We supply cell-culture and teaching laboratories whose staff fill and empty serological pipettes for hours a day.
We need a cordless, hand-held electronic pipette controller for pipettes of 0.1 to 100 mL, 10,000 a year.

1. It works in either hand. Fingers of that hand control filling and emptying, with no more than 10 N each.
2. It takes pipettes with mouth ends of 4.8 mm and 8.0 mm, pushed in by hand, and holds a full 100 mL pipette weighing 200 g.
3. It draws 25 mL of water in under 5 s. The finger alone can slow filling to 1 mL/s and draining to 0.5 mL/s.
4. Against a blocked pipette it reaches at least 15 kPa, sucking or blowing.
5. Pipettes empty by gravity first. The same finger then blows out the last drop, and feels the change coming.
6. When released, it holds the liquid for 30 s without a drop falling.
7. Overdrawn liquid must stop at the disc filter our customers already stock: 0.45 micron, water-repellent, 25 mm across, 4 mm thick, with a male Luer slip spigot 8 mm long on each side. Users change it without tools.
8. Anything else that liquid can reach comes off without tools and survives steam at 121 °C for 20 minutes. The outside is wiped with 70% ethanol.
9. In the hand it is at most 180 mm high, 160 mm long and 40 mm wide, and weighs at most 200 g.
10. It lasts a 7-hour shift, pumping a third of the time, and recharges within 4 hours from our 5 V supplies (barrel plug 3.5 x 1.35 mm).
11. The user can set the pumping speed, and see it and the charge.
12. It stands on a level bench without a pipette. It can also be laid down with a 350 mm pipette fitted, sloping down toward a tip that stays off the bench.

---

**What the numbers ask for**

Drawing 25 mL in 5 s means 5 mL/s, or 0.3 L/min. A 350 mm column of water needs only 3.4 kPa, so the 15 kPa is there for thick liquids and clogged tips. The hard part is the range: the same finger must command 5 mL/s and a small fraction of it.

**Moving 100 mL of air from inside a hand**

A syringe-like piston could move the whole volume in one stroke. Even with a 36 mm bore it needs 98 mm of stroke, and a rod as long again behind it. That is 196 mm, which fits the allowed 180 x 160 mm only from corner to corner, through the place of the hand.

A small diaphragm pump runs as long as needed. An eccentric with 0.8 mm throw moves the diaphragm's centre by 1.6 mm. Between a 7 mm hub and a 13.8 mm rim the effective area is 88 mm², so each turn moves 88 x 1.6 = 140 mm³. At an estimated 3050 rpm and 82% filling, 0.14 x 3050 x 0.82 gives 350 mL/min, or 25 mL in 4.3 s.

The chamber's smallest volume is about two thirds of its largest. Perfect flaps would therefore reach about 30 kPa of suction, which leaves half for leakage.

**Metering under the finger**

Slowing the motor can't do the fine work. One turn is a 0.14 mL jerk, more than a whole 0.1 mL pipette. Simple solenoid valves only open and shut, and draw on the cell while held. So the motor turns one way, and two hand-moved valves choose the direction and meter the flow.

Each trigger pushes a brass stem with two O-rings through a stepped bore in one acetal block. Behind both bores a shared chamber leads to the pipette. The upper bore connects to the pump's inlet, the lower to its outlet, and the front of each opens into the housing. The rear O-ring never leaves its 4 mm bore. A V-groove deepens under it to 0.6 mm, an area of 0.36 mm², so flow grows with travel. No ring crosses a drilled port, whose edge would cut it.

- The fill trigger starts the motor and opens its groove at 1.9 mm. Its front ring seals the vent at 4.1 mm, which gives full flow.
- The empty trigger opens its groove at 0.5 mm, and the pipette drains by gravity. At 3.3 mm the front ring enters its seat, which is felt as a step. At 4.7 mm the motor starts and blows out.

Both stop at 5 mm. The return spring has a rate of 0.49 N/mm and is compressed 7.7 mm at rest, giving 3.8 N. At full travel it gives 12.7 x 0.49 = 6.2 N, which leaves under 4 N for O-ring friction and the switch lever.

**Where the heavy things go**

The pump and its 24.4 mm motor sit in the foot, and the valves directly behind the triggers. Only about 12 mm of height remains between the pump's hose barbs and the lower valve. A 38 mm cell standing there would raise the body by 26 mm, to about 185 mm. The cell therefore lies in the barrel, above the hand. The triggers are 21.8 mm apart on the centreline, so either hand can use them.

**A nose that comes apart**

The filter's 25 mm disc sets the head's width. Over it go a 28 mm thread and the cone's wall, 34 mm in all. Screwing the cone home presses the rubber adapter, the filter and its gasket together in one act. It comes off in 2.8 turns.

The silicone adapter has long, slightly tapered steps. An 8.0 mm mouth end sits in a bore that narrows from 7.9 to 7.2 mm over 11.5 mm. A 4.8 mm end goes deeper, into one that narrows from 4.7 to 4.2 mm over 8 mm. Cone and adapter are polypropylene and silicone, which both stand the steam.

**A face without gaps**

Two keys and a display sit on the sloping rear face. One PET film runs unbroken over the keys and overlaps the joint round the clear panel, which shields both from a wet cloth.

**Laying it down**

On its bare back, the controller would point the pipette a few degrees upward, and leftover liquid would run toward the filter. A clip-on rest reaches 63 mm back from the recesses in the barrel's sides. With all but the heaviest pipettes, the controller then lies on the heel of its grip and the rest, and the pipette slopes down by about 12°.

**Making 10,000 a year**

- The housing halves, cap, panel, keys, triggers, nose connector, cone, rest, and the plastic valve and pump pieces are injection moulded. The housing splits on its middle plane, so each trigger hole is two open half-circles and needs no side core.
- The valve bores are reamed after the ports are drilled, which leaves clean walls for the rings.
- Diaphragm, flaps, gaskets and adapter are moulded silicone, with flash kept off the sealing faces.
- Stems and eccentric are turned brass, tumbled smooth.
- Films and foam pads are die cut, and the return springs coiled from stainless wire. The circuit board has two copper layers and is reflow soldered.

Bought parts are the motor, the 700 mAh lithium cell with its protection, two roller microswitches, two tactile switches, the display, charging socket, hose, O-rings, screws and filter.

**Putting it together**

1. Press the eccentric onto the motor shaft. Lay the rod in the pump frame, pass the eccentric into its eye and screw on the motor. Add the diaphragm with its clamp plate and screw, then chamber plate, flaps and port cover.
2. Put the rear rings on the stems and push these into the valve block from behind. Fit front rings and springs, and press on the triggers, which lock the stems in. Close the back with gasket and cover.
3. Join pump and valves by their hoses. Build the panel with keys and board, and the base cap with its socket.
4. Lay everything in the right half and close it with the left. Two screws go across under a badge, two through the base cap and two through the nose connector.
5. Stick on badges and film. Fit gasket, filter, adapter and cone.

**Check against the brief**

1. Either hand: met, by the centred triggers. Finger force: to be tested. The estimate with greased rings is 8.2 N to fill and 8.8 N to blow out. With more ring friction it could reach about 11 N, which would miss; the spring or the rings' squeeze must then be reduced.
2. Pipette fit: both mouth ends meet a smaller bore. Holding 200 g takes 2 N, against an estimated 12 N to pull a pipette out; to be tested.
3. Flow: 4.3 s for 25 mL by calculation. Slow flows are estimated at 0.6 mL/s filling and 0.15 mL/s draining. All to be tested.
4. Blocked pressure: to be tested.
5. Gravity, then blow-out: drawn in that order, with the vent shut at 3.3 mm and the motor on at 4.7 mm. Only 0.3 mm then remains before the stop, so the tolerances of switch, cam and stop must be added up before release. How clearly the step is felt is to be tested.
6. Dripping: to be tested. The rings are squeezed about 17%.
7. Filter: met. The 25 mm disc has a 25.4 mm pocket, each 8 mm spigot a silicone socket, and the cone unscrews by hand. A wetted filter blocks, and the user must replace it.
8. Cleaning: cone and adapter meet the steam need by material. The outside may be wiped but not sprayed, since the triggers have at least 0.25 mm of open gap all round. Whether ethanol cracks the screwed polycarbonate shells is to be tested.
9. Size: met, at about 160 x 138 x 34 mm. Mass: about 180 g, to be confirmed on the scales.
10. Shift: a third of 7 h is 2.3 h, so the cell allows 700 / 2.3 = 300 mA while pumping; to be tested. Charging at 0.3 A takes 2.3 h plus the final taper, inside 4 h.
11. Speed and charge display: the two keys and the display are drawn. The circuit and software for motor speed, charging and charge reading aren't in the model yet.
12. Standing: met on a level bench, but it tips forward at only about 4.5° because of the overhanging nose. This stays open: lengthen the foot, or ask the buyer if it is enough. Lying down, a 350 mm pipette's tip is about 60 mm up. A 100 mL pipette of that length, 100 g empty, would tip it: 100 g x 135 mm ahead of the heel beats 180 g x roughly 55 mm behind. The rest needs a foot ahead of the heel, then a balance test.

Two more trade-offs remain. Hiding the screws under a badge makes a cell change a service job that uses up a badge. And 2.3 h at 3050 rpm is about 420,000 strokes a shift, so the diaphragm needs a life test.

design.py (build123d, millimetres) builds the pieces and their assembly, and ends with product, the parts list, where each made piece names the folder of its shop programs. Its other words: bodies: what moves as one, the first standing still; joins: how the copies of a body hold; joints: a tree, each at 0 in the pose drawn; after: joints that move first; holds_by: the pair that keeps a setting, or hand, or load; stops: copies that meet at the end of a range; loops: pins that close a linkage; followers: pushed along until they touch; springs: their two ends; order: each copy with the way it comes from, and how far; show: about six seconds of the product at work; comes_out: pulls right out; along: threaded on before the wire is fixed; beside: lies by the product; bends: pressed aside as the other moves; limbs: a latch, tab or flap that bends as part of its piece; yearly: how many are made in a year; spec: the ratings, loads, sizes and flows of such a product; harnesses: wires and cables with their ends, holds and runs, cut to length. Part 1 of 2:

FILE: design.py
"""Electronic pipette controller, 0.1 to 100 mL: a diaphragm pump and two trigger valves in a pistol grip."""
import functools
import math

from build123d import *


# Housing
WIDTH, WALL, LAND, EDGE_R, DRAFT = 30, 2, 1, 1.5, 0.6
FOOT_Z, FOOT_BACK, FOOT_FRONT, GRIP_BACK, GRIP_FRONT = 1.1, -21.7, 21.4, -19.8, 21
FRONT_R, BACK_R, THROAT_R, WEB_R = 14, 11, 23, 13
NOSE_X, NOSE_Z, RISE = 69.3, 133.8, 17
TOP, BELLY, HEAD_D, FLARE, STEP, STEP_R = 25.5, -4.8, 34, 33, 20, 2.5  # about the cone's seat
TAIL_X, TAIL_Z, TAIL_DROP, PANEL_LEAN = -44.5, 89.3, 9, 31
GROOVES, GROOVE_Z, GROOVE_PITCH, GROOVE_W, GROOVE_L, GROOVE_DEEP = 9, 70.3, 7.15, 4.2, 14, 0.4
BADGE_X, BADGE_Z, BADGE_L, BADGE_W, RECESS, FILM = -10.3, 108, 37.5, 14, 1.5, 0.25
RIB, LIP, PLAY = 1.2, 1, 0.1
SHELL_SCREWS, SHELL_SEAT = (-10.5, 7.5), 1.8  # along the far badge, which covers them
PEGS, PEG_D, PEG_L, PEG_PLAY = [(14, 33.5), (-12, 24), (39.5, 143)], 2.4, 2.5, 0.16  # they line the halves up
SOLE_T, SOLE_INSET, VENT_X, VENT_D = FOOT_Z - PLAY, 0.4, -2, 1.6
CAP_INSET, CAP_H, CAP_WALL = 3, 3.5, 1.6
CAP_SCREW_X, CAP_SCREW_Y, CAP_SEAT, LUG_W, LUG_TOP = -4.2, 9.1, 1.5, 3.9, 8.3  # the cap ties the halves at the foot
SOCKET_X, SOCKET_Z, SOCKET_D, SOCKET_FLATS, SOCKET_L, SOCKET_TAG = -11.8, 1.7, 8, 7.3, 12, 2.6
CELL_D, CELL_L, CELL_X, CELL_Z = 17, 38, -70, 14.5

# Control panel: x across, y up the slope from the tail; depths below the face
OVERLAY = [(12.5, 2.5, 9.5), (12.5, 37, 24), (6.5, 47.5, 8)]  # corners of one side, with their radii
PANEL_LIP, PANEL_FLANGE, PANEL_STEP, PANEL_BACK = 2.3, 1.2, 1.55, 2.65
KEY_X, KEY_Y = 5, 12.5
OVERLAY_T, DISH_D, DISH_DEEP, KEY_D, KEY_FLANGE, KEY_TRAVEL = 0.125, 8.6, 0.5, 3.2, 0.8, 0.25
KEY_RIM_D, KEY_SEAT = KEY_D + 1.8, PANEL_BACK + 0.3  # the key's play keeps it from holding its switch down
WINDOW, DISPLAY, DISPLAY_Y = (15, 10), (18, 13, 2.8), 27
TACT_H, BOARD_T, BOARD_W, BOARD_Y, BOARD_CORNER = 2.5, 1.2, 22, (7, 44), 3.5
BOARD_POSTS = (17.8, 39.5)
BOARD_DEPTH = KEY_SEAT + KEY_FLANGE + TACT_H

# Triggers and valves: z along the trigger, out of the grip's front face; y up
TILT, TRIGGER_Z, TRIGGER_PITCH, TRIGGER_D, TRIGGER_TIP_D, TRIGGER_OUT, SCOOP_R = 10, 70, 21.8, 14.1, 13.2, 13, 15
TRAVEL, COLLAR_D, COLLAR_Z, COLLAR_T, POST_Z, CUP_Z = 5, 19, -6.5, 1.5, -9.5, 9.8
RAIL_Y, RAIL_UP = 8, 2.5  # the rails lie above the axis, so a trigger goes in one way up only
# Pairs are (lower, upper). Travel at which each thing happens:
#   lower: drains through its groove from 0.5, felt step at 3.3 where the front ring shuts the vent, motor on at 4.7
#   upper: the land throttles the vent from 1.2, motor on and groove opening from 1.9, the front ring seals the vent at 4.1
CAMS, CAM_FOOT, CAM_ANGLE = ((10.8, -11.1), (9.4, -10.2)), 7.8, 60  # radius and z of each crest
BORE, THROAT, TUBE_D, PORT_Z, LEDGE_Z, REAM_STOCK = 4, 3.5, 9, -23.3, -24.5, 0.15
VENT_SEATS, THROAT_MOUTHS, BLEED_FROM, BLEED_DEEP = (-16.2, -17), (-21.7, -18.2), (0.5, 1.9), 0.6
SHANK_D, SHANK_L, LAND_D, LAND_END, WAIST_D, STEM_D, STEM_END = 3.05, 6, THROAT - 0.04, -17, 2.4, BORE - 0.06, -26.9
RINGS, RING_BORE, RING_CORD, RING_GROOVE_D, RING_GROOVE_W = (-12.2, -25.7), 2.3, 1, 2.35, 1.3  # 50 Shore A, greased, squeezed 17%
BLOCK_BACK, BLOCK_T, BLOCK_W, LINE_Z, BARB_LEAN, BARB_FOOT = -31.6, 3.5, 15, -33.5, 24, (2.2, 4.7, 3)
COVER_T, GASKET_T, GASKET_GAP, COVER_SCREW = 2.5, 1, 0.75, (5.4, 4.6)
SPRING_D, SPRING_WIRE, SPRING_COILS, SPRING_FREE = 8.5, 0.7, 9, 32  # 3.8 N at rest, 0.49 N/mm
SWITCH_Y, SWITCH_Z, SWITCH_T, SWITCH_PINS, SWITCH_TAG = 21.05, (-13.2, -8.3), 5.8, 6.5, 5.08
LEVER_HINGE, LEVER_LIFT, LEVER_SWING = (-5.4, 5.3), 12.5, 10.5
BARB_L, BARB_SHANK, BARB_CREST, BARB_TIP, BARB_BORE, BARB_DRILLED, HOSE_D = 5.5, 2.75, 3.25, 2.3, 1.2, 10.2, 4  # for hose 4 x 2.5
BLOCK_FRONT = POST_Z - TRAVEL
VALVE_PITCH, VALVE_LEAD = TRIGGER_PITCH * math.cos(math.radians(TILT)), TRIGGER_PITCH * math.sin(math.radians(TILT))
SPRING_L = CUP_Z - BLOCK_FRONT

# Pump: about the middle of the diaphragm's rim. 0.14 mL a turn, 0.35 L/min at 3050 rpm and 82% filling
PUMP_X, MOTOR_Z, MOTOR_X, MOTOR_DROP, MOTOR_D, MOTOR_L, MOTOR_SCREW, MOTOR_TAG = -5, 16, 5, 16.6, 24.4, 12.3, 8.5, 8
PUMP_L, PUMP_W, PUMP_SCREW, DECK_T, MOUNT_T, CHAMBER_T, PORTS_T = 20, 22, 7.5, 4, 2, 3.5, 2.6
CHAMBER_D, CHAMBER_H, DIAPHRAGM_D, PISTON_D, SPIGOT_D, CLAMP_T, ROLL_T, ROLL_SAG = 14.4, 2.4, 17.2, 7, 3.6, 1.2, 0.5, 0.5
THROW, JOURNAL_D, JOURNAL_L, SHAFT_D, SHAFT_L, ROD_T = 0.8, 5, 4.4, 2, 8, 3
FLAP_R, FLAP_ANGLE, FLAP_W, FLAP_ROOT, FLAP_SLIT, FLAP_T, SHEET_D, SHEET_T, BEAD_W = 4.5, 120, 3.2, 2.2, 0.8, 0.5, 17.2, 0.7, 0.8
PAD = (11, 9, 3)
PUMP_STOP_X, PUMP_STOP_Y, PUMP_STOP_Z = MOTOR_X - MOUNT_T - 0.75, 7.5, (-8, -3)  # z from the motor's axis
ROD_L, EYE_D, ECCENTRIC_BORE = MOTOR_DROP - GASKET_GAP, JOURNAL_D + 3.2, SHAFT_D - 0.02
MOTOR_HOLES = [(0, 6.1), (THROW, JOURNAL_D + 0.3), (-MOTOR_SCREW, 2.2), (MOTOR_SCREW, 2.2)]  # the second lets the eccentric through

# Nose: z up the cone's axis from its seat
COLLAR_END, TAPER_END, CONE_END, CONE_WALL, MOUTH_D = (16.3, -10), (10.4, -18.5), (9, -51.5), 1.8, 12
NECK_D, NECK_L, THREAD_D, THREAD_PITCH, THREAD_END = 28.4, 2, 28, 2, -7.7
FILTER_D, FILTER_TOP, FILTER_T, SOCKET_END, SEAL_D, NOSE_BARB_Z = 25, -8, 4, -6.3, 8.6, 7.5
NOSE_FLANGE_Z, NOSE_SCREW_Y, NOSE_LUG_TOP = WALL + 0.25, 8, 9  # the connector ties the halves at the head
LUER_D, LUER_L, LUER_TAPER = 3.96, 8, 0.06  # male Luer slip, ISO 80369-7
# Nose for serological pipettes, as (diameter, depth): long steps, tapered about 6%, for mouth ends of 8, 6 to 7 and 4.8
GRIPS = [(9.3, 0), (7.9, 2.5), (7.2, 14), (6.2, 15.5), (5.8, 20.5), (4.7, 22), (4.2, 30)]
ADAPTER_D, ADAPTER_RIBS, RIB_GRIP = 12.6, (-21, -28, -35, -42), 0.1
FILTER_BOTTOM, ADAPTER_END = FILTER_TOP - FILTER_T, CONE_END[1] + CONE_WALL

# Clip-on rest: x along the barrel from the middle of its pads, z up
REST_T, REST_L, REST_LEG, REST_BAND, REST_STRAP_X, REST_ARCH, REST_CHEEK = 2.4, 63, 7, 8, 2, 11.9, (BADGE_L + 2, BADGE_W + 2)
REST_HALF, REST_SPRING, REST_GAP = WIDTH / 2 + 0.4, 0.35, REST_BAND + 1.4  # the arches clear the barrel, and only the pads spring onto it
REST_PAD, REST_OVAL = REST_HALF - (WIDTH / 2 - RECESS + FILM) + REST_SPRING, (BADGE_L + 0.7, BADGE_W + 0.7)
REST_PLACE = Location((-3.5, 42, REST_L), (0, -90, 0)) * Rot(-90, 0, 0)

SMALL_PILOT, SMALL_CLEAR = 1.35, 1.9  # for thread-forming screws 1.7

NOSE = Location((NOSE_X, 0, NOSE_Z), (0, -RISE, 0))
BADGE = Location((BADGE_X, 0, BADGE_Z), (0, -RISE, 0))
FACE = Location(Plane((TAIL_X, 0, TAIL_Z), x_dir=(0, -1, 0), z_dir=Vector(-1, 0, 0).rotate(Axis.Y, PANEL_LEAN)))
BOARD = FACE * Location((0, 0, -BOARD_DEPTH), (0, 180, 0))
LOWER = Location(Plane((GRIP_FRONT, 0, TRIGGER_Z), x_dir=(0, 1, 0), z_dir=Vector(1, 0, 0).rotate(Axis.Y, -TILT)))
AXES = [Location(), Pos(0, VALVE_PITCH, VALVE_LEAD)]
VALVES = [LOWER * axis for axis in AXES]
SWITCHES = [valve * Location(Plane((0, side * SWITCH_Y, z), x_dir=(0, 0, -1), z_dir=(-side, 0, 0)))
            for valve, side, z in zip(VALVES, (-1, 1), SWITCH_Z)]
PUMP = Pos(PUMP_X, 0, MOTOR_Z + MOTOR_DROP)
MOTOR = PUMP * Location(Plane((MOTOR_X, 0, -MOTOR_DROP), x_dir=(0, 1, 0), z_dir=(-1, 0, 0)))
ROD = PUMP * Location((0, THROW, -MOTOR_DROP), (math.degrees(math.asin(THROW / (ROD_L + GASKET_GAP / 2))), 0, 0))  # at mid-stroke
SOCKET = Location((SOCKET_X, 0, SOCKET_Z), (180, 0, -90))
CELL = NOSE * Location((CELL_X, 0, CELL_Z), (0, 90, 0))
OUTLET = Pos(FLAP_R, 0)
INLET = Location(Vector(FLAP_R, 0).rotate(Axis.Z, FLAP_ANGLE), (0, 0, -90))
FLAPS = (INLET, GASKET_T - FLAP_T), (OUTLET, 0)  # the inlet's lies against the cover, the outlet's on the chamber plate
BLOW_BARB = Location((0, -TUBE_D / 2, PORT_Z), (90, 0, 0))
SUCK_BARB = AXES[1] * Rot(0, 0, BARB_LEAN) * BLOW_BARB
LINE_BARB = AXES[1] * Location((0, BLOCK_W / 2, LINE_Z), (-90, 0, 0))
BARBS = BLOW_BARB, SUCK_BARB, LINE_BARB
NOSE_BARB = Location((-4, 0, NOSE_BARB_Z), (0, -90, 0))
CAP_SCREWS = [(CAP_SCREW_X, side * CAP_SCREW_Y, CAP_SEAT) for side in (-1, 1)]
NOSE_SCREWS = [(0, side * NOSE_SCREW_Y, NOSE_FLANGE_Z) for side in (-1, 1)]
KEY_POINTS = [(side * KEY_X, KEY_Y) for side in (-1, 1)]
COVER_SCREWS = [(side * COVER_SCREW[0], y) for side in (-1, 1) for y in (COVER_SCREW[1], VALVE_PITCH - COVER_SCREW[1])]
UP, DOWN = (Align.CENTER, Align.CENTER, Align.MIN), (Align.CENTER, Align.CENTER, Align.MAX)


def at(frame, x=0, y=0, z=0):
    return (frame * Pos(x, y, z)).position


def way(frame, x=0, y=0, z=1):
    return at(frame, x, y, z) - at(frame)


def turned(*profile):
    """A solid about Z through (radius, z) points."""
    with BuildPart() as part:
        with BuildSketch(Plane.XZ):
            Polygon(*profile, align=None)
        revolve(axis=Axis.Z)
    return part.part


def rounded(corners):
    """An outline through (x, y, radius) corners."""
    with BuildSketch() as outline:
        Polygon(*[corner[:2] for corner in corners], align=None)
        for x, y, radius in corners:
            fillet(outline.vertices().sort_by_distance((x, y))[0], radius)
    return outline.sketch


def plate(outline, z0, z1, taper=0):
    """The outline from z0 to z1, narrowing toward z1."""
    with BuildPart() as part:
        with BuildSketch(Plane.XY.offset(z0)):
            add(outline)
        extrude(amount=abs(z1 - z0), dir=(0, 0, math.copysign(1, z1 - z0)), taper=taper)
    return part.part


def inset(outline, by):
    with BuildSketch() as smaller:
        add(outline)
        offset(amount=-by)
    return smaller.sketch


def barb(root):
    """A hose barb along Z, sunk by its root."""
    shank, shoulder = BARB_SHANK / 2, BARB_L - 2.3
    return turned((0, -root), (shank, -root), (shank, shoulder - 0.15), (BARB_CREST / 2, shoulder), (BARB_TIP / 2, BARB_L), (0, BARB_L))


OVERLAY_CORNERS = OVERLAY + [(-x, y, r) for x, y, r in OVERLAY[::-1]]
PANEL_OUTLINE = rounded(OVERLAY_CORNERS)
FOOT_OUTLINE = rounded([(FOOT_BACK, -WIDTH / 2, BACK_R), (FOOT_FRONT, -WIDTH / 2, FRONT_R),
                        (FOOT_FRONT, WIDTH / 2, FRONT_R), (FOOT_BACK, WIDTH / 2, BACK_R)])


def barrel_section(x, half, deep, t):
    """Half the barrel's section, t inside its skin: round above, an ellipse of that depth below."""
    radius, low, high = half - LAND - t, BELLY + deep, TOP - half + LAND
    with BuildSketch(Plane.YZ.offset(x)) as section:
        with BuildLine():
            Polyline((LAND, BELLY + t), (0, BELLY + t), (0, TOP - t), (LAND, TOP - t))
            RadiusArc((LAND, TOP - t), (half - t, high), radius)
            Line((half - t, high), (half - t, low))
            EllipticalCenterArc((LAND, low), radius, deep - t, start_angle=270, arc_size=90)
        make_face()
    return section.sketch.face()


@functools.cache
def body(t=0):
    """The +y half of the housing as a solid, t inside its skin."""
    rise, drop = math.tan(math.radians(RISE)), math.tan(math.radians(TAIL_DROP))
    belly, crown, back = at(NOSE, z=BELLY), at(NOSE, z=TOP), at(NOSE, x=-130, z=TOP)
    throat = (GRIP_FRONT, belly.Z - (belly.X - GRIP_FRONT) * rise)
    web = (GRIP_BACK, TAIL_Z - (GRIP_BACK - TAIL_X) * drop)
    with BuildPart() as seat:  # with the step behind the cone
        Box(50, 2 * WIDTH, 10, align=(Align.MIN, Align.CENTER, Align.MAX))
        fillet(seat.edges().filter_by(Axis.Y).sort_by_distance((0, 0, 0))[0], STEP_R + t)
    with BuildPart() as part:
        with BuildSketch(Plane.XZ) as side:
            Polygon((FOOT_BACK, -1), (FOOT_FRONT, -1), throat, (belly.X, belly.Z), (crown.X, crown.Z), (back.X, back.Z),
                    (back.X, TAIL_Z + (TAIL_X - back.X) * drop), web, align=None)
            fillet(side.vertices().sort_by_distance(throat)[0], THROAT_R)
            fillet(side.vertices().sort_by_distance(web)[0], WEB_R)
            offset(amount=-t, kind=Kind.INTERSECTION)
        extrude(amount=t - WIDTH / 2)
        draft(part.faces().sort_by_distance((GRIP_BACK, WIDTH / 4, TRIGGER_Z / 2))[0], Plane.XZ, -DRAFT)
        for point, radius in (((GRIP_BACK, 0, TRIGGER_Z), BACK_R), ((GRIP_FRONT, 0, TRIGGER_Z), FRONT_R), (at(NOSE, x=-60, z=TOP), FRONT_R)):
            fillet(part.edges().group_by(Axis.Y)[-1].sort_by(lambda edge: edge.distance_to(point))[0], radius - t)
        ends = [Plane(Location((0, 0, FOOT_Z + t), (DRAFT, 0, 0))), -Plane(FACE * Location((0, 0, -t), (0, -DRAFT, 0)))]
        for end in ends:
            split(bisect_by=end)
        if not t:
            fillet([edge for end in ends for edge in part.faces().filter_by(end).edges() if edge.center().Y > PLAY], EDGE_R)
        with Locations(NOSE * Pos(-FLARE, 0, 0)):
            Box(60, 2 * WIDTH, 2 * WIDTH, align=(Align.MIN, Align.CENTER, Align.CENTER), mode=Mode.SUBTRACT)
        ease = [(k / 6, (1 - math.cos(math.pi * k / 6)) / 2) for k in range(7)]
        sections = [barrel_section(FLARE * (k - 1), (WIDTH + (HEAD_D - WIDTH) * e) / 2, FRONT_R - (FRONT_R + BELLY) * e, t) for k, e in ease]
        add(NOSE * Solid.make_loft([section.outer_wire() for section in sections]))
        add(NOSE * Solid.revolve(sections[-1], 90, -Axis.Z))
        add(NOSE * Location((-STEP - t, 0, t), (DRAFT, 0, -DRAFT)) * seat.part, mode=Mode.SUBTRACT)
    return part.part


@functools.cache
def shell_skin():
    """The +y half with its grip grooves, badge recess and neck, still solid."""
    with BuildPart() as grooves:
        with BuildSketch(Plane.XZ):
            for z in (GROOVE_Z - k * GROOVE_PITCH for k in range(GROOVES)):
                with Locations((FOOT_BACK + (GRIP_BACK - FOOT_BACK) * z / TAIL_Z, z)):
                    SlotOverall(2 * GROOVE_L, GROOVE_W)
        extrude(amount=-WIDTH)
        add(body(GROOVE_DEEP), mode=Mode.SUBTRACT)
    with BuildPart() as skin:
        add(body())
        add(grooves.part, mode=Mode.SUBTRACT)
        with BuildSketch(Plane.XZ.offset(RECESS - WIDTH / 2)):
            with Locations((BADGE_X, BADGE_Z)):
                SlotOverall(BADGE_L + 1, BADGE_W + 1, rotation=RISE)
        extrude(amount=-WALL, mode=Mode.SUBTRACT)
        with Locations(NOSE * Pos(0, 0, -NECK_L)):  # the cone's rim goes round this neck
            Cylinder(NECK_D / 2, NECK_L + 1, 180, align=(Align.CENTER, Align.MIN, Align.MIN))
    return skin.part


def rib(a, b, top=0, thick=RIB):
    """A rib from a to b that stands on the wall of the +y half and ends at y = top."""
    high = HEAD_D / 2 - top
    grow = 2 * high * math.tan(math.radians(DRAFT))
    with BuildPart() as part:
        with BuildSketch(Plane((a + b) / 2 + Vector(0, HEAD_D / 2, 0), x_dir=b - a, z_dir=(0, -1, 0))):
            Rectangle((b - a).length + grow, thick + grow)
        extrude(amount=high, taper=DRAFT)
    return part.part


def post(point, d, top=0, root=HEAD_D / 2):
    """A round post along y, d across at y = top and wider toward y = root."""
    high = root - top
    return Location((point.X, top, point.Z), (-90, 0, 0)) * turned((0, 0), (d / 2, 0), (d / 2 + abs(high) * math.tan(math.radians(DRAFT)), high), (0, high))


def groove(flange):
    """The room for a flat flange, which opens toward the parting."""
    with BuildPart() as room:
        add(flange)
        draft(room.faces().sort_by(SortBy.AREA)[-2:], Plane.XZ.offset(-flange.bounding_box().max.Y), -DRAFT)
    return room.part


def lip(t, y0, y1, margin):
    """The strip of the rim between t and the inside, which stops short of the openings."""
    with BuildPart() as strip:
        rim = body(t).faces().sort_by(Axis.Y)[0] - body(WALL + margin - 1).faces().sort_by(Axis.Y)[0]
        extrude(Pos(0, y0, 0) * rim, y1 - y0, dir=(0, 1, 0))
        for place, size in ((Location(), (60, 9, 10)), (FACE, (9, 130, 8)), (NOSE, (48, 9, 8)), *((valve, (9, 20, 16)) for valve in VALVES)):
            with Locations(place):
                Box(*(side + 1 - margin for side in size), mode=Mode.SUBTRACT)
    return strip.part


SCREW_POINTS = [at(BADGE, x) for x in SHELL_SCREWS]
PEG_POINTS = [Vector(x, 0, z) for x, z in PEGS]
PIN_POINTS = [[at(switch, side * SWITCH_PINS / 2) for side in (-1, 1)] for switch in SWITCHES]


def cap_pilot():
    return Pos(CAP_SCREW_X, CAP_SCREW_Y, LUG_TOP + 0.2) * Cylinder(SMALL_PILOT / 2, 30, align=DOWN)


def flange_top():
    """(radius, z) of the nose connector's flange, from its rim inward."""
    return (NECK_D / 2 + PLAY, NOSE_FLANGE_Z + 1.5), (3, NOSE_FLANGE_Z + 2.1)


def half_shell(*own):
    """The +y half with the ribs that both halves have, and its own."""
    cover_back = BLOCK_BACK - COVER_T
    with BuildPart() as inside:
        for valve in VALVES:
            add(rib(at(valve, y=RAIL_UP, z=-16), at(valve, y=RAIL_UP), RAIL_Y + PLAY))  # a rail keeps the trigger from turning, and its cam on the switch
            add(rib(at(valve, y=-6, z=-16), at(valve, y=6, z=-16), 1.5))  # cradles the valve
        for y in (0, VALVE_PITCH):
            add(rib(at(LOWER, y=y, z=cover_back - (4 if y else 7)), at(LOWER, y=y, z=BLOCK_BACK + BLOCK_T + 2.2), 5.5))
        add(rib(at(PUMP, PUMP_L / 2 + 0.9, z=-MOTOR_DROP - 11.5), at(PUMP, PUMP_L / 2 + 0.9, z=5), 5.5))
        add(rib(at(PUMP, -PUMP_L / 2 - 0.85, z=-DECK_T), at(PUMP, -PUMP_L / 2 - 0.85, z=5), 6.5))
        add(rib(*[at(PUMP, PUMP_STOP_X, z=z - MOTOR_DROP) for z in PUMP_STOP_Z], PUMP_STOP_Y))  # backs the frame's foot, so the crank stays clear of the socket
        for z, behind in (-0.9, -4), (CELL_L + 0.9, 3):
            add([rib(at(CELL, -12, 0, z), at(CELL, 2, 0, z), 5), rib(at(CELL, 0, 0, z), at(CELL, 0, 0, z + behind), 5.5)])
        add(rib(Vector(CAP_SCREW_X, 0, CAP_H - 0.7), Vector(CAP_SCREW_X, 0, LUG_TOP), CAP_SCREW_Y - LUG_W / 2, LUG_W))
        add(rib(at(NOSE, z=NOSE_FLANGE_Z + 1.6), at(NOSE, z=NOSE_LUG_TOP), NOSE_SCREW_Y - LUG_W / 2, LUG_W))
        add(NOSE * turned((3, 0), (NECK_D / 2 + PLAY, 0), *flange_top()), mode=Mode.SUBTRACT)
        add(cap_pilot(), mode=Mode.SUBTRACT)
        with BuildSketch(Plane.XZ.offset(0.5 - WIDTH / 2)):  # the wall steps in behind the badge
            with Locations((BADGE_X, BADGE_Z)):
                SlotOverall(BADGE_L + 6, BADGE_W + 6, rotation=RISE)
        extrude(amount=RECESS + 1, taper=30)
        add(rib(at(NOSE, z=1), at(NOSE, z=6), NECK_D / 2 - 1.4))  # keys the nose connector
        for a, b in PIN_POINTS:
            add(rib(a, b, SWITCH_T / 2 + PLAY))
        add(own)
        add(FACE * Rot(0, -DRAFT, 0) * plate(inset(PANEL_OUTLINE, -4), -1.5, -PANEL_BACK - 1.2))
        with Locations(CELL):
            Cylinder(CELL_D / 2 + PLAY, CELL_L, align=UP, mode=Mode.SUBTRACT)
        with Locations(MOTOR):
            Cylinder(MOTOR_D / 2 + PLAY, MOTOR_L, align=DOWN, mode=Mode.SUBTRACT)
        with Locations(*[valve * Pos(0, 0, -16) for valve in VALVES]):
            Cylinder(TUBE_D / 2 + PLAY, 4, mode=Mode.SUBTRACT)
        add(LOWER * plate(inset(block_outline(), -PLAY), cover_back - PLAY, BLOCK_BACK + BLOCK_T + PLAY), mode=Mode.SUBTRACT)
        add(body(WALL - 0.5), mode=Mode.INTERSECT)
    with BuildPart() as shell:
        add(shell_skin())
        add(body(WALL), mode=Mode.SUBTRACT)
        add(inside.part)
        with Locations(*VALVES):
            Cylinder(TRIGGER_D / 2 + 0.25, -2 * COLLAR_Z, mode=Mode.SUBTRACT)
        with Locations(NOSE):
            Cylinder(NECK_D / 2 - WALL, 6, mode=Mode.SUBTRACT)
        for by, depth in (-PLAY, OVERLAY_T), (PANEL_LIP - PLAY, 5):
            add(FACE * Rot(0, -DRAFT, 0) * plate(inset(PANEL_OUTLINE, by), 1, -depth), mode=Mode.SUBTRACT)
        add(groove(FACE * plate(inset(PANEL_OUTLINE, PANEL_FLANGE - PLAY), 0.05 - PANEL_STEP, -PANEL_BACK - 0.05)), mode=Mode.SUBTRACT)
        add(groove(plate(inset(FOOT_OUTLINE, CAP_INSET - PLAY), 0, CAP_H + PLAY)), mode=Mode.SUBTRACT)
    return shell.part


def screw_wells():
    return [post(point, 4.6, SHELL_SEAT) for point in SCREW_POINTS]


def left_blank():
    cradles = [rib(at(CELL, -12, 0, z), at(CELL, 2, 0, z), 2) for z in (6, CELL_L - 6)]
    sockets = [post(point, PEG_D + 2.4) - post(point, PEG_D + PEG_PLAY - HEAD_D * math.tan(math.radians(DRAFT)), HEAD_D / 2, 0) for point in PEG_POINTS]
    with BuildPart() as shell:
        add(half_shell(*cradles, *sockets, *[post(point, 7) for point in SCREW_POINTS]))
        add(lip(LIP, 0, LIP + PLAY, 1.2), mode=Mode.SUBTRACT)
        add(screw_wells(), mode=Mode.SUBTRACT)
        add([post(point, 2.5, -1, SHELL_SEAT + 1) for point in SCREW_POINTS], mode=Mode.SUBTRACT)
    return shell.part


def right_blank():
    cradles = [rib(at(CELL, -12, 0, z), at(CELL, 9.7, 0, z), 2) for z in (6, CELL_L - 6)]
    pins = [post(point, 1.85) for pair in PIN_POINTS for point in pair]
    pegs = [post(point, PEG_D + 0.4) for point in PEG_POINTS]
    with BuildPart() as shell:
        add(half_shell(*cradles, *pins, *pegs, *[post(point, 4.6) for point in SCREW_POINTS]))
        add(lip(LIP + PLAY, -LIP, 0, 1))
        with Locations(*[Location(point, (90, 0, 0)) for point in PEG_POINTS]):
            add(turned((0, 0), (PEG_D / 2, 0), (PEG_D / 2, PEG_L - 0.5), (PEG_D / 2 - 0.3, PEG_L), (0, PEG_L)))
        add([post(point, 1.65, 11, 0) for point in SCREW_POINTS], mode=Mode.SUBTRACT)
        mirror(about=Plane.XZ, mode=Mode.REPLACE)
    return shell.part


def drilled(blank, screw):
    """A moulded half with the hole for its nose screw."""
    with BuildPart() as shell:
        add(blank)
        with Locations(NOSE * Pos(screw)):
            Cylinder(SMALL_PILOT / 2, NOSE_LUG_TOP, align=UP, mode=Mode.SUBTRACT)
    return shell.part


def make_right_shell():
    return drilled(right_blank(), NOSE_SCREWS[0])


def make_left_shell():
    return drilled(left_blank(), NOSE_SCREWS[1])


def make_base_cap():
    with BuildPart() as cap:
        add(plate(inset(FOOT_OUTLINE, SOLE_INSET), 0, SOLE_T))
        add(plate(inset(FOOT_OUTLINE, CAP_INSET), SOLE_T, CAP_H, 1))
        add(plate(inset(FOOT_OUTLINE, CAP_INSET + CAP_WALL), CAP_H, CAP_WALL, 1), mode=Mode.SUBTRACT)
        with Locations((SOCKET_X, 0, CAP_WALL)):  # a well sinks the charging socket
            Cone(6.8, 6.7, SOCKET_Z + WALL - CAP_WALL, align=UP)
        with Locations((SOCKET_X, 0, 0)):
            Cone(5.4, 5.3, SOCKET_Z, align=UP, mode=Mode.SUBTRACT)
        with BuildSketch(Pos(SOCKET_X, 0)):
            Circle(SOCKET_D / 2 + PLAY)
            Rectangle(SOCKET_FLATS + 2 * PLAY, 10, mode=Mode.INTERSECT)
        extrude(amount=5, mode=Mode.SUBTRACT)
        with Locations(*CAP_SCREWS):
            Cylinder(2.7, CAP_H + PLAY - CAP_SEAT, align=UP)
            Cylinder(1.7, CAP_SEAT, align=DOWN, mode=Mode.SUBTRACT)
            Hole(SMALL_CLEAR / 2)
        with Locations((VENT_X, 0)):  # lets the pump's spent air out at the lowest point
            Hole(VENT_D / 2)
    return cap.part


def make_badge():
    with BuildPart() as badge:
        with BuildSketch():
            SlotOverall(BADGE_L, BADGE_W)
        extrude(amount=FILM)
    return badge.part


def make_panel():
    with BuildPart() as panel:
        add(plate(inset(PANEL_OUTLINE, PANEL_LIP), -PANEL_STEP, -OVERLAY_T))
        add(plate(inset(PANEL_OUTLINE, PANEL_FLANGE), -PANEL_BACK, -PANEL_STEP))
        with Locations(*[(0, y, -BOARD_DEPTH) for y in BOARD_POSTS]):
            Cone(1.9, 2, BOARD_DEPTH - PANEL_BACK, align=UP)
            Cylinder(SMALL_PILOT / 2, 4.4, align=UP, mode=Mode.SUBTRACT)
        with Locations(*KEY_POINTS):  # the film flexes into the dish
            CounterBoreHole(KEY_D / 2 + 0.15, DISH_D / 2, OVERLAY_T + DISH_DEEP)
    return panel.part


def make_overlay():
    """The film is unbroken over the keys, and bonded to the panel all round them and round the window."""
    with BuildPart() as overlay:
        with BuildSketch():
            add(PANEL_OUTLINE)
            with Locations((0, DISPLAY_Y)):
                RectangleRounded(*WINDOW, 1, mode=Mode.SUBTRACT)
        extrude(amount=OVERLAY_T)
    return overlay.part


def make_key():
    with BuildPart() as key:
        Cone(KEY_D / 2, KEY_D / 2 - 0.05, KEY_SEAT - OVERLAY_T, align=UP)
        fillet(key.edges().sort_by(Axis.Z)[-1], 0.4)
        Cylinder(KEY_RIM_D / 2, KEY_FLANGE, align=DOWN)
    return key.part


def make_board():
    with BuildPart() as board:
        with BuildSketch(Pos(0, sum(BOARD_Y) / 2)) as outline:
            Rectangle(BOARD_W, BOARD_Y[1] - BOARD_Y[0])
            chamfer(outline.vertices().group_by(Axis.Y)[0], BOARD_CORNER)
        extrude(amount=BOARD_T)
        with Locations(*[(0, y) for y in BOARD_POSTS]):
            Hole(SMALL_CLEAR / 2)
    return board.part


def make_trigger():
    outer, rim, back = TRIGGER_D / 2, COLLAR_D / 2, COLLAR_Z - COLLAR_T
    with BuildPart() as cams:
        for side, (high, crest) in zip((-1, 1), CAMS):  # each trigger uses the cam that faces its switch
            end = crest - (high - CAM_FOOT) / math.tan(math.radians(CAM_ANGLE))
            with BuildSketch(Plane.YZ):
                Polygon(*[(side * y, z) for y, z in ((6.6, back), (high + 0.03, back), (high, crest), (CAM_FOOT, end), (6.7, end))][::-side], align=None)
            extrude(amount=2, both=True)
        with BuildSketch(Plane.XY.offset(back)):
            Rectangle(3.6, 2 * COLLAR_D)
        extrude(amount=-10, taper=DRAFT, mode=Mode.INTERSECT)
    with BuildPart() as trigger:
        with Locations((0, 0, COLLAR_Z)):
            Cone(outer, TRIGGER_TIP_D / 2, TRIGGER_OUT + 0.5 - COLLAR_Z, align=UP)
        with Locations((0, 0, TRIGGER_OUT + math.sqrt(SCOOP_R**2 - (TRIGGER_TIP_D / 2) ** 2))):
            Cylinder(SCOOP_R, 20, rotation=(0, 90, 0), mode=Mode.SUBTRACT)
        fillet(trigger.faces().sort_by(Axis.Z)[-1].edges(), 0.4)
        with Locations((0, 0, COLLAR_Z)):
            Cylinder(rim, COLLAR_T, align=DOWN)
        add(cams.part)
        add(turned((0, back), (outer - 1.4, back), (outer - 1.8, CUP_Z), (0, CUP_Z)), mode=Mode.SUBTRACT)
        add(turned((1.5, POST_Z), (3.2, POST_Z), (3.4, CUP_Z), (1.3, CUP_Z), (1.5, POST_Z + SHANK_L)))
        with Locations((-RAIL_Y - 1, RAIL_UP, COLLAR_Z), (RAIL_Y + 1, RAIL_UP, COLLAR_Z)):
            Box(2, RIB + 0.3, 2 * COLLAR_T, mode=Mode.SUBTRACT)
    return trigger.part


def stem_profile():
    """(diameter, z) from the knurled shank to the tail: the land with the vent's ring, a waist, and the head with the rear ring."""
    tip = POST_Z + SHANK_L
    return [(SHANK_D - 0.8, tip), (SHANK_D, tip - 0.8), (SHANK_D, POST_Z), (LAND_D, POST_Z), (LAND_D, LAND_END), (WAIST_D, LAND_END - 1),
            (WAIST_D, LEDGE_Z), (STEM_D, LEDGE_Z), (STEM_D, STEM_END + 0.3), (STEM_D - 0.3, STEM_END)]


def make_stem():
    with BuildPart() as stem:
        add(turned((0, POST_Z + SHANK_L), *[(d / 2, z) for d, z in stem_profile()], (0, STEM_END)))
        with BuildSketch(Plane.XZ):
            with Locations(*[(RING_GROOVE_D / 2 + 1, z) for z in RINGS]):
                Rectangle(2, RING_GROOVE_W)
        revolve(axis=Axis.Z, mode=Mode.SUBTRACT)
    return stem.part


def make_spring():
    with BuildPart() as spring:
        Cylinder(SPRING_D / 2, SPRING_L, align=UP)
        Hole(SPRING_D / 2 - SPRING_WIRE)
    return spring.part


def block_outline():
    with BuildSketch() as outline:
        with Locations((0, VALVE_PITCH / 2)):
            SlotCenterToCenter(VALVE_PITCH, BLOCK_W, rotation=90)
    return outline.sketch


def dumbbell(end_d, waist):
    with BuildSketch() as outline:
        with Locations((0, 0), (0, VALVE_PITCH)):
            Circle(end_d / 2)
        Rectangle(waist, VALVE_PITCH, align=(Align.CENTER, Align.MIN))
        fillet(outline.vertices().filter_by(lambda corner: abs(abs(corner.X) - waist / 2) < 0.01), 1)
    return outline.sketch


def valve_bores(stock=0):
    """Each a vent with its ring's seat, the throat with the pump's port, the ledge that keeps the stem in, the sealing bore and the line's chamber."""
    r, throat, back, lean = BORE / 2, THROAT / 2, BLOCK_BACK - VALVE_LEAD, math.tan(math.radians(DRAFT))
    bores = []
    for axis, seat, mouth, start in zip(AXES, VENT_SEATS, THROAT_MOUTHS, BLEED_FROM):
        with BuildPart() as bore:
            add(turned((0, BLOCK_FRONT), (r + 0.42, BLOCK_FRONT), (r + 0.4, seat + 1.5), (r, seat), (r - (seat - mouth) * lean, mouth + 0.5), (throat - stock / 2, mouth),
                       (throat - stock, LEDGE_Z), (r - stock, LEDGE_Z), (r - stock / 2, BLOCK_BACK + 0.6), (r + 0.3, BLOCK_BACK), (3.4, BLOCK_BACK - 1), (3.5, back), (0, back)))
            # The rear ring never leaves its bore: a V-groove that deepens under it meters the air.
            with Locations(Location((r, 0, RINGS[1] - start), (0, -math.degrees(math.atan(BLEED_DEEP / (TRAVEL - start))), 0)) * Rot(0, 0, 135) * Pos(0, 0, 1)):
                Box(1.5, 1.5, TRAVEL - start + 2.3, align=(Align.MIN, Align.MIN, Align.MAX))
        bores.append(axis * bore.part)
    return bores


def valve_blank():
    """The valve block before its barbs are drilled and its bores reamed."""
    with BuildPart() as block:
        add(plate(block_outline(), BLOCK_BACK, BLOCK_BACK + BLOCK_T, 1))
        for axis in AXES:
            with Locations(axis * Pos(0, 0, BLOCK_FRONT)):
                Cone(TUBE_D / 2 + 0.2, TUBE_D / 2, at(axis, z=BLOCK_FRONT).Z - BLOCK_BACK, align=DOWN)
        add([place * barb(1.5) for place in BARBS])
        with Locations(AXES[1] * Pos(0, 0, PORT_Z)):  # a flat foot for the leaning barb
            Box(*BARB_FOOT, align=(Align.MIN, Align.MAX, Align.CENTER))
        add(valve_bores(REAM_STOCK), mode=Mode.SUBTRACT)
        with Locations(*[(x, y, BLOCK_BACK) for x, y in COVER_SCREWS]):
            Cylinder(SMALL_PILOT / 2, BLOCK_T, align=UP, mode=Mode.SUBTRACT)
    return block.part


def make_valve_block():
    with BuildPart() as block:
        add(valve_blank())
        with Locations(*[place * Pos(0, 0, BARB_L) for place in BARBS]):
            Hole(BARB_BORE / 2, BARB_DRILLED)
        add(valve_bores(), mode=Mode.SUBTRACT)
    return block.part


def make_valve_gasket():
    with BuildPart() as gasket:
        with BuildSketch():
            add(dumbbell(10, 6.2))
            add(dumbbell(7.8, 4), mode=Mode.SUBTRACT)  # joins both valves to the pipette's line
        extrude(amount=-GASKET_T)
        fillet(gasket.edges().filter_by(Plane.XY), 0.45)
    return gasket.part


def make_valve_cover():
    with BuildPart() as cover:
        add(plate(block_outline(), 0, -COVER_T, 1))
        add(plate(dumbbell(10.5, 6.7), 0, -GASKET_GAP), mode=Mode.SUBTRACT)
        with Locations(*COVER_SCREWS):
            Hole(SMALL_CLEAR / 2)
    return cover.part


def pump_plate(z0, z1, hole):
    with BuildPart() as part:
        with BuildSketch(Plane.XY.offset(z0)):
            RectangleRounded(PUMP_L, PUMP_W, 3)
        extrude(amount=z1 - z0, taper=1)
        with GridLocations(2 * PUMP_SCREW, 2 * PUMP_SCREW, 2, 2):
            Cylinder(hole / 2, 20, mode=Mode.SUBTRACT)
    return part.part


def make_pump_frame():
    foot, back, half = -MOTOR_DROP - 5.5, MOTOR_X - MOUNT_T, PUMP_W / 2 - 0.1
    with BuildPart() as frame:
        add(pump_plate(0, -DECK_T, SMALL_PILOT))
        Cone(CHAMBER_D / 2 - 0.1, CHAMBER_D / 2, DECK_T, align=DOWN, mode=Mode.SUBTRACT)
        Cylinder(DIAPHRAGM_D / 2 + 0.25, GASKET_GAP, align=DOWN, mode=Mode.SUBTRACT)
        with BuildSketch(Plane.XZ):
            Polygon((MOTOR_X, -DECK_T), (back - 6.5, -DECK_T), (back - 0.1, -13), (back + 0.06, foot), (MOTOR_X, foot), align=None)
        extrude(amount=half, both=True)
        with BuildSketch(Plane.XY.offset(-DECK_T)):  # hollow between the two gussets
            with Locations((back - 0.15, 0)):
                Rectangle(10, 2 * half - 3, align=(Align.MAX, Align.CENTER))
        extrude(amount=foot + DECK_T, taper=-DRAFT, mode=Mode.SUBTRACT)
        with BuildSketch(Plane.YZ):
            Polygon((-half, -DECK_T), (0.2 - half, foot), (half - 0.2, foot), (half, -DECK_T), (half, 0), (-half, 0), align=None)
            Rectangle(PUMP_W + 2, 2 * DECK_T)
        extrude(amount=PUMP_L, both=True, mode=Mode.INTERSECT)
        with BuildSketch(Plane.YZ.offset(MOTOR_X)):
            for y, d in MOTOR_HOLES:
                with Locations((y, -MOTOR_DROP)):
                    Circle(d / 2)
        extrude(amount=-MOUNT_T - 1, mode=Mode.SUBTRACT)
    return frame.part


def make_eccentric():
    """Pressed on to the rod's line by a recessed punch while an anvil's pin backs the shaft through the motor's end; it runs in grease."""
    with BuildPart() as eccentric:
        Cylinder(JOURNAL_D / 2, JOURNAL_L, align=DOWN)
        chamfer(eccentric.edges().sort_by(Axis.Z)[-1], 0.4)
        with Locations(Location((-THROW, 0, -JOURNAL_L), (180, 0, 0))):
            CounterSinkHole(ECCENTRIC_BORE / 2, SHAFT_D / 2 + 0.2, counter_sink_angle=90)
    return eccentric.part


def make_rod():
    with BuildPart() as rod:
        with BuildSketch(Plane.YZ):
            Circle(EYE_D / 2)
            Rectangle(3, ROD_L - 5, align=(Align.CENTER, Align.MIN))
            Circle(JOURNAL_D / 2 + 0.08, mode=Mode.SUBTRACT)
        extrude(amount=ROD_T / 2, both=True)
        with Locations((0, 0, ROD_L)):
            add(turned((0, -6), (1.5, -6), (2, -5), (2, -1.9), (PISTON_D / 2, -1.1), (PISTON_D / 2, 0), (0, 0)))
            Cylinder(SPIGOT_D / 2, GASKET_GAP, align=UP)  # limits the diaphragm's squeeze
        with Locations((0, 0, ROD_L + GASKET_GAP)):
            Hole(SMALL_PILOT / 2, 4.6)
    return rod.part


def make_diaphragm():
    """Moulded at mid-stroke. Only the thin roll between hub and rim flexes."""
    rim, hub, low = CHAMBER_D / 2 - 0.3, PISTON_D / 2, -(GASKET_GAP + GASKET_T) / 2
    with BuildPart() as diaphragm:
        with BuildSketch(Plane.XZ) as section:
            with BuildLine():
                under, over = (SagittaArc((hub, low + z), (rim, z - GASKET_GAP), -ROLL_SAG) for z in ((GASKET_T - ROLL_T) / 2, (GASKET_T + ROLL_T) / 2))
                Line(under @ 0, over @ 0)
                Line(under @ 1, over @ 1)
            make_face()
            for inner, outer, z in (SPIGOT_D / 2, hub, low), (rim, DIAPHRAGM_D / 2, -GASKET_GAP):
                with Locations((inner, z)):
                    Rectangle(outer - inner, GASKET_T, align=Align.MIN)
            fillet([section.vertices().sort_by_distance(arc @ end)[0] for arc in (under, over) for end in (0, 1)], 0.12)
        revolve(axis=Axis.Z)
    return diaphragm.part


def make_clamp_plate():
    with BuildPart() as clamp:
        Cylinder(PISTON_D / 2, CLAMP_T, align=UP)
        with Locations((0, 0, CLAMP_T)):
            CounterSinkHole(SMALL_CLEAR / 2, 1.6, counter_sink_angle=90)
    return clamp.part


def flap_outline(grow):
    """A flap over a port at the origin; its root lies toward -y."""
    with BuildSketch() as outline:
        Circle(FLAP_W / 2 + grow)
        Rectangle(FLAP_W + 2 * grow, FLAP_ROOT, align=(Align.CENTER, Align.MAX))
        with Locations((0, -FLAP_ROOT)):
            Rectangle(9, 2, align=(Align.CENTER, Align.MAX), mode=Mode.SUBTRACT)
    return outline.sketch


def sheet_outline(grow):
    with BuildSketch() as outline:
        Circle(SHEET_D / 2 + grow)
        with PolarLocations(SHEET_D / 2 + grow, 1, 2 * FLAP_ANGLE):  # a flat keys the sheet
            Rectangle(4, SHEET_D, mode=Mode.SUBTRACT)
    return outline.sketch


def make_chamber_plate():
    with BuildPart() as chamber:
        add(pump_plate(0, CHAMBER_T, SMALL_CLEAR))
        Cone(CHAMBER_D / 2, CHAMBER_D / 2 - 0.9, CHAMBER_H, align=UP, mode=Mode.SUBTRACT)
        add(plate(INLET * flap_outline(FLAP_SLIT), CHAMBER_T, CHAMBER_H), mode=Mode.SUBTRACT)
        with Locations(OUTLET):
            Hole(0.8)
    return chamber.part


def make_flap_sheet():
    with BuildPart() as sheet:
        add(plate(sheet_outline(0), 0, SHEET_T))
        for port, z in FLAPS:  # only the bead round each flap is squeezed
            add(plate(port * inset(flap_outline(FLAP_SLIT), -BEAD_W), 0, GASKET_T))
            add(plate(port * flap_outline(FLAP_SLIT), 0, GASKET_T), mode=Mode.SUBTRACT)
            add(plate(port * flap_outline(0), z, z + FLAP_T))
    return sheet.part


def make_port_cover():
    with BuildPart() as cover:
        add(pump_plate(0, PORTS_T, SMALL_CLEAR))
        add([port * Pos(0, 0, PORTS_T) * barb(0) for port in (INLET, OUTLET)])
        add(plate(sheet_outline(0.2), 0, GASKET_GAP), mode=Mode.SUBTRACT)
        add(plate(OUTLET * flap_outline(FLAP_SLIT), 0, GASKET_GAP + 0.8), mode=Mode.SUBTRACT)
        with Locations(INLET, OUTLET):
            Hole(BARB_BORE / 2)
    return cover.part


def make_pad():
    with BuildPart() as pad:
        with BuildSketch():
            RectangleRounded(*PAD[:2], 1)
        extrude(amount=PAD[2])
    return pad.part


def make_nose_connector():
    waist, flange, under, over = NECK_D / 2 - WALL - PLAY, NECK_D / 2 + PLAY, -NECK_L - PLAY, NOSE_FLANGE_Z
    with BuildPart() as connector:
        add(turned((THREAD_D / 2 - 2.1, THREAD_END), (THREAD_D / 2 - 0.3, THREAD_END), (THREAD_D / 2, THREAD_END + 0.3), (THREAD_D / 2, under),
                   (waist, under), (waist, over), (flange, over), *flange_top(), (3, NOSE_BARB_Z + 2), (0, NOSE_BARB_Z + 3),
                   (0, NOSE_BARB_Z + 1), (1.3, NOSE_BARB_Z + 1), (1.5, over), (SEAL_D / 2 - 0.1, over), (SEAL_D / 2, SOCKET_END),
                   (SEAL_D / 2 + 1.4, SOCKET_END), (SEAL_D / 2 + 1.6, over), (waist - 1.9, over), (waist - 1.8, under - 1.5), (THREAD_D / 2 - 2.2, under - 2)))
        add(NOSE_BARB * barb(2))
        with Locations(NOSE_BARB * Pos(0, 0, BARB_L)):
            Hole(BARB_BORE / 2, BARB_DRILLED)
        with Locations(*NOSE_SCREWS):
            Hole(SMALL_CLEAR / 2)
        with Locations((0, -flange, over), (0, flange, over)):  # keyways for the shells' ribs
            Box(RIB + 0.3, 3.2, 6, mode=Mode.SUBTRACT)
    return connector.part


def luer_radius(from_tip):
    return (LUER_D + LUER_TAPER * from_tip) / 2


def make_filter_gasket():
    face, top, grip = FILTER_TOP - 0.3, FILTER_TOP + LUER_L, 0.25
    return turned((luer_radius(LUER_L) - grip, face), (7, face), (7, SOCKET_END), (SEAL_D / 2 + 0.2, SOCKET_END),
                  (SEAL_D / 2 + 0.1, top), (luer_radius(0) - grip, top))


def cone_bore(z):
    """The radius inside the cone's sleeve."""
    (r0, z0), (r1, z1) = TAPER_END, CONE_END
    return r0 + (r1 - r0) * (z - z0) / (z1 - z0) - CONE_WALL


def make_adapter():
    """Its end fills the cone's mouth, where a fingertip pushes it out."""
    outer, grip, end = ADAPTER_D / 2, 0.25, MOUTH_D / 2 - PLAY
    ribs = [point for z in ADAPTER_RIBS for point in ((outer, z + 1.4), (cone_bore(z) + RIB_GRIP, z + 0.5), (cone_bore(z) + RIB_GRIP, z - 0.5), (outer, z - 1.4))]
    return turned((luer_radius(LUER_L) - grip, FILTER_BOTTOM + grip), (outer, FILTER_BOTTOM + grip), *ribs, (outer, ADAPTER_END + 3), (cone_bore(ADAPTER_END), ADAPTER_END + 2),
                  (cone_bore(ADAPTER_END), ADAPTER_END), (end, ADAPTER_END), (end, CONE_END[1]), *[(d / 2, CONE_END[1] + depth) for d, depth in GRIPS],
                  (luer_radius(0) - grip, FILTER_BOTTOM - LUER_L))


def make_cone():
    mouth, knee = NECK_D / 2 + 0.15, TAPER_END[1] + 0.6
    with BuildPart() as cone:
        with BuildSketch(Plane.XZ) as section:
            Polygon((HEAD_D / 2, 0), (HEAD_D / 2 - 0.02, -1), COLLAR_END, TAPER_END, CONE_END, (MOUTH_D / 2 + 0.5, CONE_END[1]), (MOUTH_D / 2, CONE_END[1] + 0.6), (MOUTH_D / 2, ADAPTER_END),
                    (cone_bore(ADAPTER_END), ADAPTER_END), (cone_bore(knee), knee), (FILTER_D / 2 - 1, FILTER_BOTTOM),
                    (FILTER_D / 2 + 0.2, FILTER_BOTTOM), (FILTER_D / 2 + 0.5, FILTER_TOP - 1.5), (THREAD_D / 2, FILTER_TOP - 0.3),  # the ledge clamps the filter
                    (THREAD_D / 2, -NECK_L - PLAY), (mouth, -NECK_L - PLAY), (mouth, 0), align=None)
            for corner, radius in (COLLAR_END, 2), (TAPER_END, 2), (CONE_END, 1.5):
                fillet(section.vertices().sort_by_distance(corner)[0], radius)
        revolve(axis=Axis.Z)
    return cone.part


def rest_arch(grow):
    """What the rest's arches go round, grown outward."""
    half, lean = REST_HALF + grow, math.tan(math.radians(DRAFT))
    with BuildPart() as arch:
        with BuildSketch(Plane.YZ):
            add(rounded([(half + 10 * lean, -10, 0.1), (half - 27 * lean, REST_ARCH + half, half - 1), (27 * lean - half, REST_ARCH + half, half - 1), (-half - 10 * lean, -10, 0.1)]))
        extrude(amount=REST_L + 1, both=True)
    return arch.part

def make_rest():
    top, leg, band, x = 40, REST_LEG / 2, REST_BAND / 2, REST_STRAP_X
    with BuildPart() as rest:
        with BuildSketch(Plane.XZ) as side:
            SlotOverall(*REST_CHEEK)
            add(rounded([(-REST_L - 0.1, -leg, 8), (0, -leg, 1), (0, leg, 1), (REST_BAND - REST_L, leg, 3), (REST_BAND - REST_L - 0.4, top, 1), (0.4 - REST_L, top, 1)]))
            Polygon((x - band, 0), (x + band, 0), (x + band - 0.45, top), (x - band + 0.45, top), align=None)
            fillet(side.vertices().filter_by(lambda v: abs(v.X - x) < band and abs(v.Y - REST_CHEEK[1] / 2) < 0.01), 5)
            fillet(side.vertices().filter_by(lambda v: v.X < -BADGE_W and v.X > -BADGE_L and abs(abs(v.Y) - leg) < 0.01), 10)
        extrude(amount=WIDTH, both=True)
        add(rest_arch(REST_T), mode=Mode.INTERSECT)
        add(rest_arch(0), mode=Mode.SUBTRACT)
        with BuildSketch(Plane.XZ):  # the pads ride over the barrel's round top and drop into the badge recesses; spreading the cheeks frees them
            SlotOverall(*REST_OVAL)
            with Locations((x, 0)):
                Trapezoid(REST_GAP, REST_OVAL[1], 90 - DRAFT, mode=Mode.SUBTRACT)
        extrude(amount=REST_HALF + 1, both=True)
        add(rest_arch(-REST_PAD), mode=Mode.SUBTRACT)
    return rest.part


# Bought parts
def make_filter():
    """The kind sold for pipette controllers: 25 across its housing, with a spigot on each side."""
    with BuildPart() as disc:
        add(turned((0, FILTER_TOP + LUER_L), (luer_radius(0), FILTER_TOP + LUER_L), (luer_radius(LUER_L), FILTER_TOP), (FILTER_D / 2, FILTER_TOP), (FILTER_D / 2, FILTER_BOTTOM),
                   (luer_radius(LUER_L), FILTER_BOTTOM), (luer_radius(0), FILTER_BOTTOM - LUER_L), (0, FILTER_BOTTOM - LUER_L)))
        Hole(1.1)  # the membrane across this bore lets air through and stops liquid
    return disc.part


def make_motor():
    with BuildPart() as motor:
        Cylinder(MOTOR_D / 2, MOTOR_L - 2.5, align=DOWN)
        fillet(motor.edges().sort_by(Axis.Z)[-1], 0.9)
        with Locations((0, 0, 2.5 - MOTOR_L)):
            Cylinder(MOTOR_D / 2 - 0.5, 2.5, align=DOWN)
        Cylinder(3, 1.2, align=UP)
        with Locations((0, 0, -MOTOR_L)):
            Cylinder(3, 1.25, align=DOWN)
            with Locations((-MOTOR_TAG, 0), (MOTOR_TAG, 0)):
                Box(0.4, 2.4, 2.5, align=DOWN)
        with Locations((-MOTOR_SCREW, 0), (MOTOR_SCREW, 0)):
            Cylinder(1, 6, mode=Mode.SUBTRACT)
        Hole(SHAFT_D / 2 + 0.02)
    return motor.part


def make_motor_shaft():
    return turned((0, -2.1), (SHAFT_D / 2, -2.1), (SHAFT_D / 2, SHAFT_L - 0.2), (SHAFT_D / 2 - 0.2, SHAFT_L), (0, SHAFT_L))


def make_switch():
    with BuildPart() as case:
        with Locations((0, 1.75)):
            Box(12.8, 6.5, SWITCH_T)
        chamfer(case.edges().filter_by(Axis.Z), 0.4)
        with Locations((-SWITCH_PINS / 2, 0), (SWITCH_PINS / 2, 0)):
            Hole(1)
        with Locations(LEVER_HINGE):
            Cylinder(0.65, 3.4, mode=Mode.SUBTRACT)
        with Locations(*[(k * SWITCH_TAG, -3.25) for k in (-1, 0, 1)]):
            Box(0.5, 3.5, 1.2)
    return case.part


def make_switch_lever():
    with BuildPart() as lever:
        with Locations(Location(LEVER_HINGE, LEVER_LIFT)):
            Cylinder(0.6, 3.2)
            Box(10.8, 0.3, 3.2, align=(Align.MIN, Align.CENTER, Align.CENTER))
            with Locations((10.8, 2, -1.45), (10.8, 2, 1.45)):
                Box(2, 4.3, 0.3)
            with Locations((10.8, 3.4)):
                Cylinder(2.4, 2.6)
    return lever.part


def make_tact_switch():
    with BuildPart() as case:
        Box(4.2, 3.2, 1.8, align=UP)
        with Locations((0, 0, 1)):
            Cylinder(1.25, 1, align=UP, mode=Mode.SUBTRACT)
    return case.part


def make_tact_button():
    return turned((0, 1 + KEY_TRAVEL), (1.2, 1 + KEY_TRAVEL), (1.2, TACT_H), (0, TACT_H))


def make_display():
    with BuildPart() as display:
        Box(*DISPLAY, align=UP)
    return display.part


def make_cell():
    with BuildPart() as cell:
        Cylinder(CELL_D / 2, CELL_L, align=UP)
        fillet(cell.edges().filter_by(GeomType.CIRCLE), 0.8)
    return cell.part


def make_socket():
    with BuildPart() as socket:
        Cylinder(SOCKET_D / 2, SOCKET_L, align=DOWN)
        Box(SOCKET_D, SOCKET_FLATS, 2 * SOCKET_L, mode=Mode.INTERSECT)
        add(turned((0, 0), (5.1, 0), (5.1, 1), (4.6, 1.5), (0, 1.5)))
        add(turned((0.65, -7.5), (1.95, -7.5), (1.95, 1.5), (0, 1.5), (0, 0.5), (0.65, 0.2)), mode=Mode.SUBTRACT)
        with Locations(*[(0, k * SOCKET_TAG, -SOCKET_L) for k in (-1, 0, 1)]):
            Box(1.6, 0.3, 5, align=DOWN)
    return socket.part


def make_socket_nut():
    with BuildPart() as nut:
        with BuildSketch(Plane.XY.offset(-WALL)):
            RegularPolygon(5, 6, major_radius=False)
            Circle(SOCKET_D / 2, mode=Mode.SUBTRACT)
        extrude(amount=-2)
    return nut.part


def make_ring():
    with BuildPart() as ring:
        Torus((RING_BORE + RING_CORD) / 2, RING_CORD / 2)
    return ring.part


def make_screw(d, length, head_d, head_h):
    with BuildPart() as screw:
        add(turned((0, -length), (d / 4, -length), (d / 2, d / 2 - length), (d / 2, 0), (head_d / 2, 0), (head_d / 2, head_h / 2), (head_d / 3, head_h), (0, head_h)))
        with Locations((0, 0, head_h)):
            Box(head_d / 2, d / 4, head_h, mode=Mode.SUBTRACT)
            Box(d / 4, head_d / 2, head_h, mode=Mode.SUBTRACT)
    return screw.part
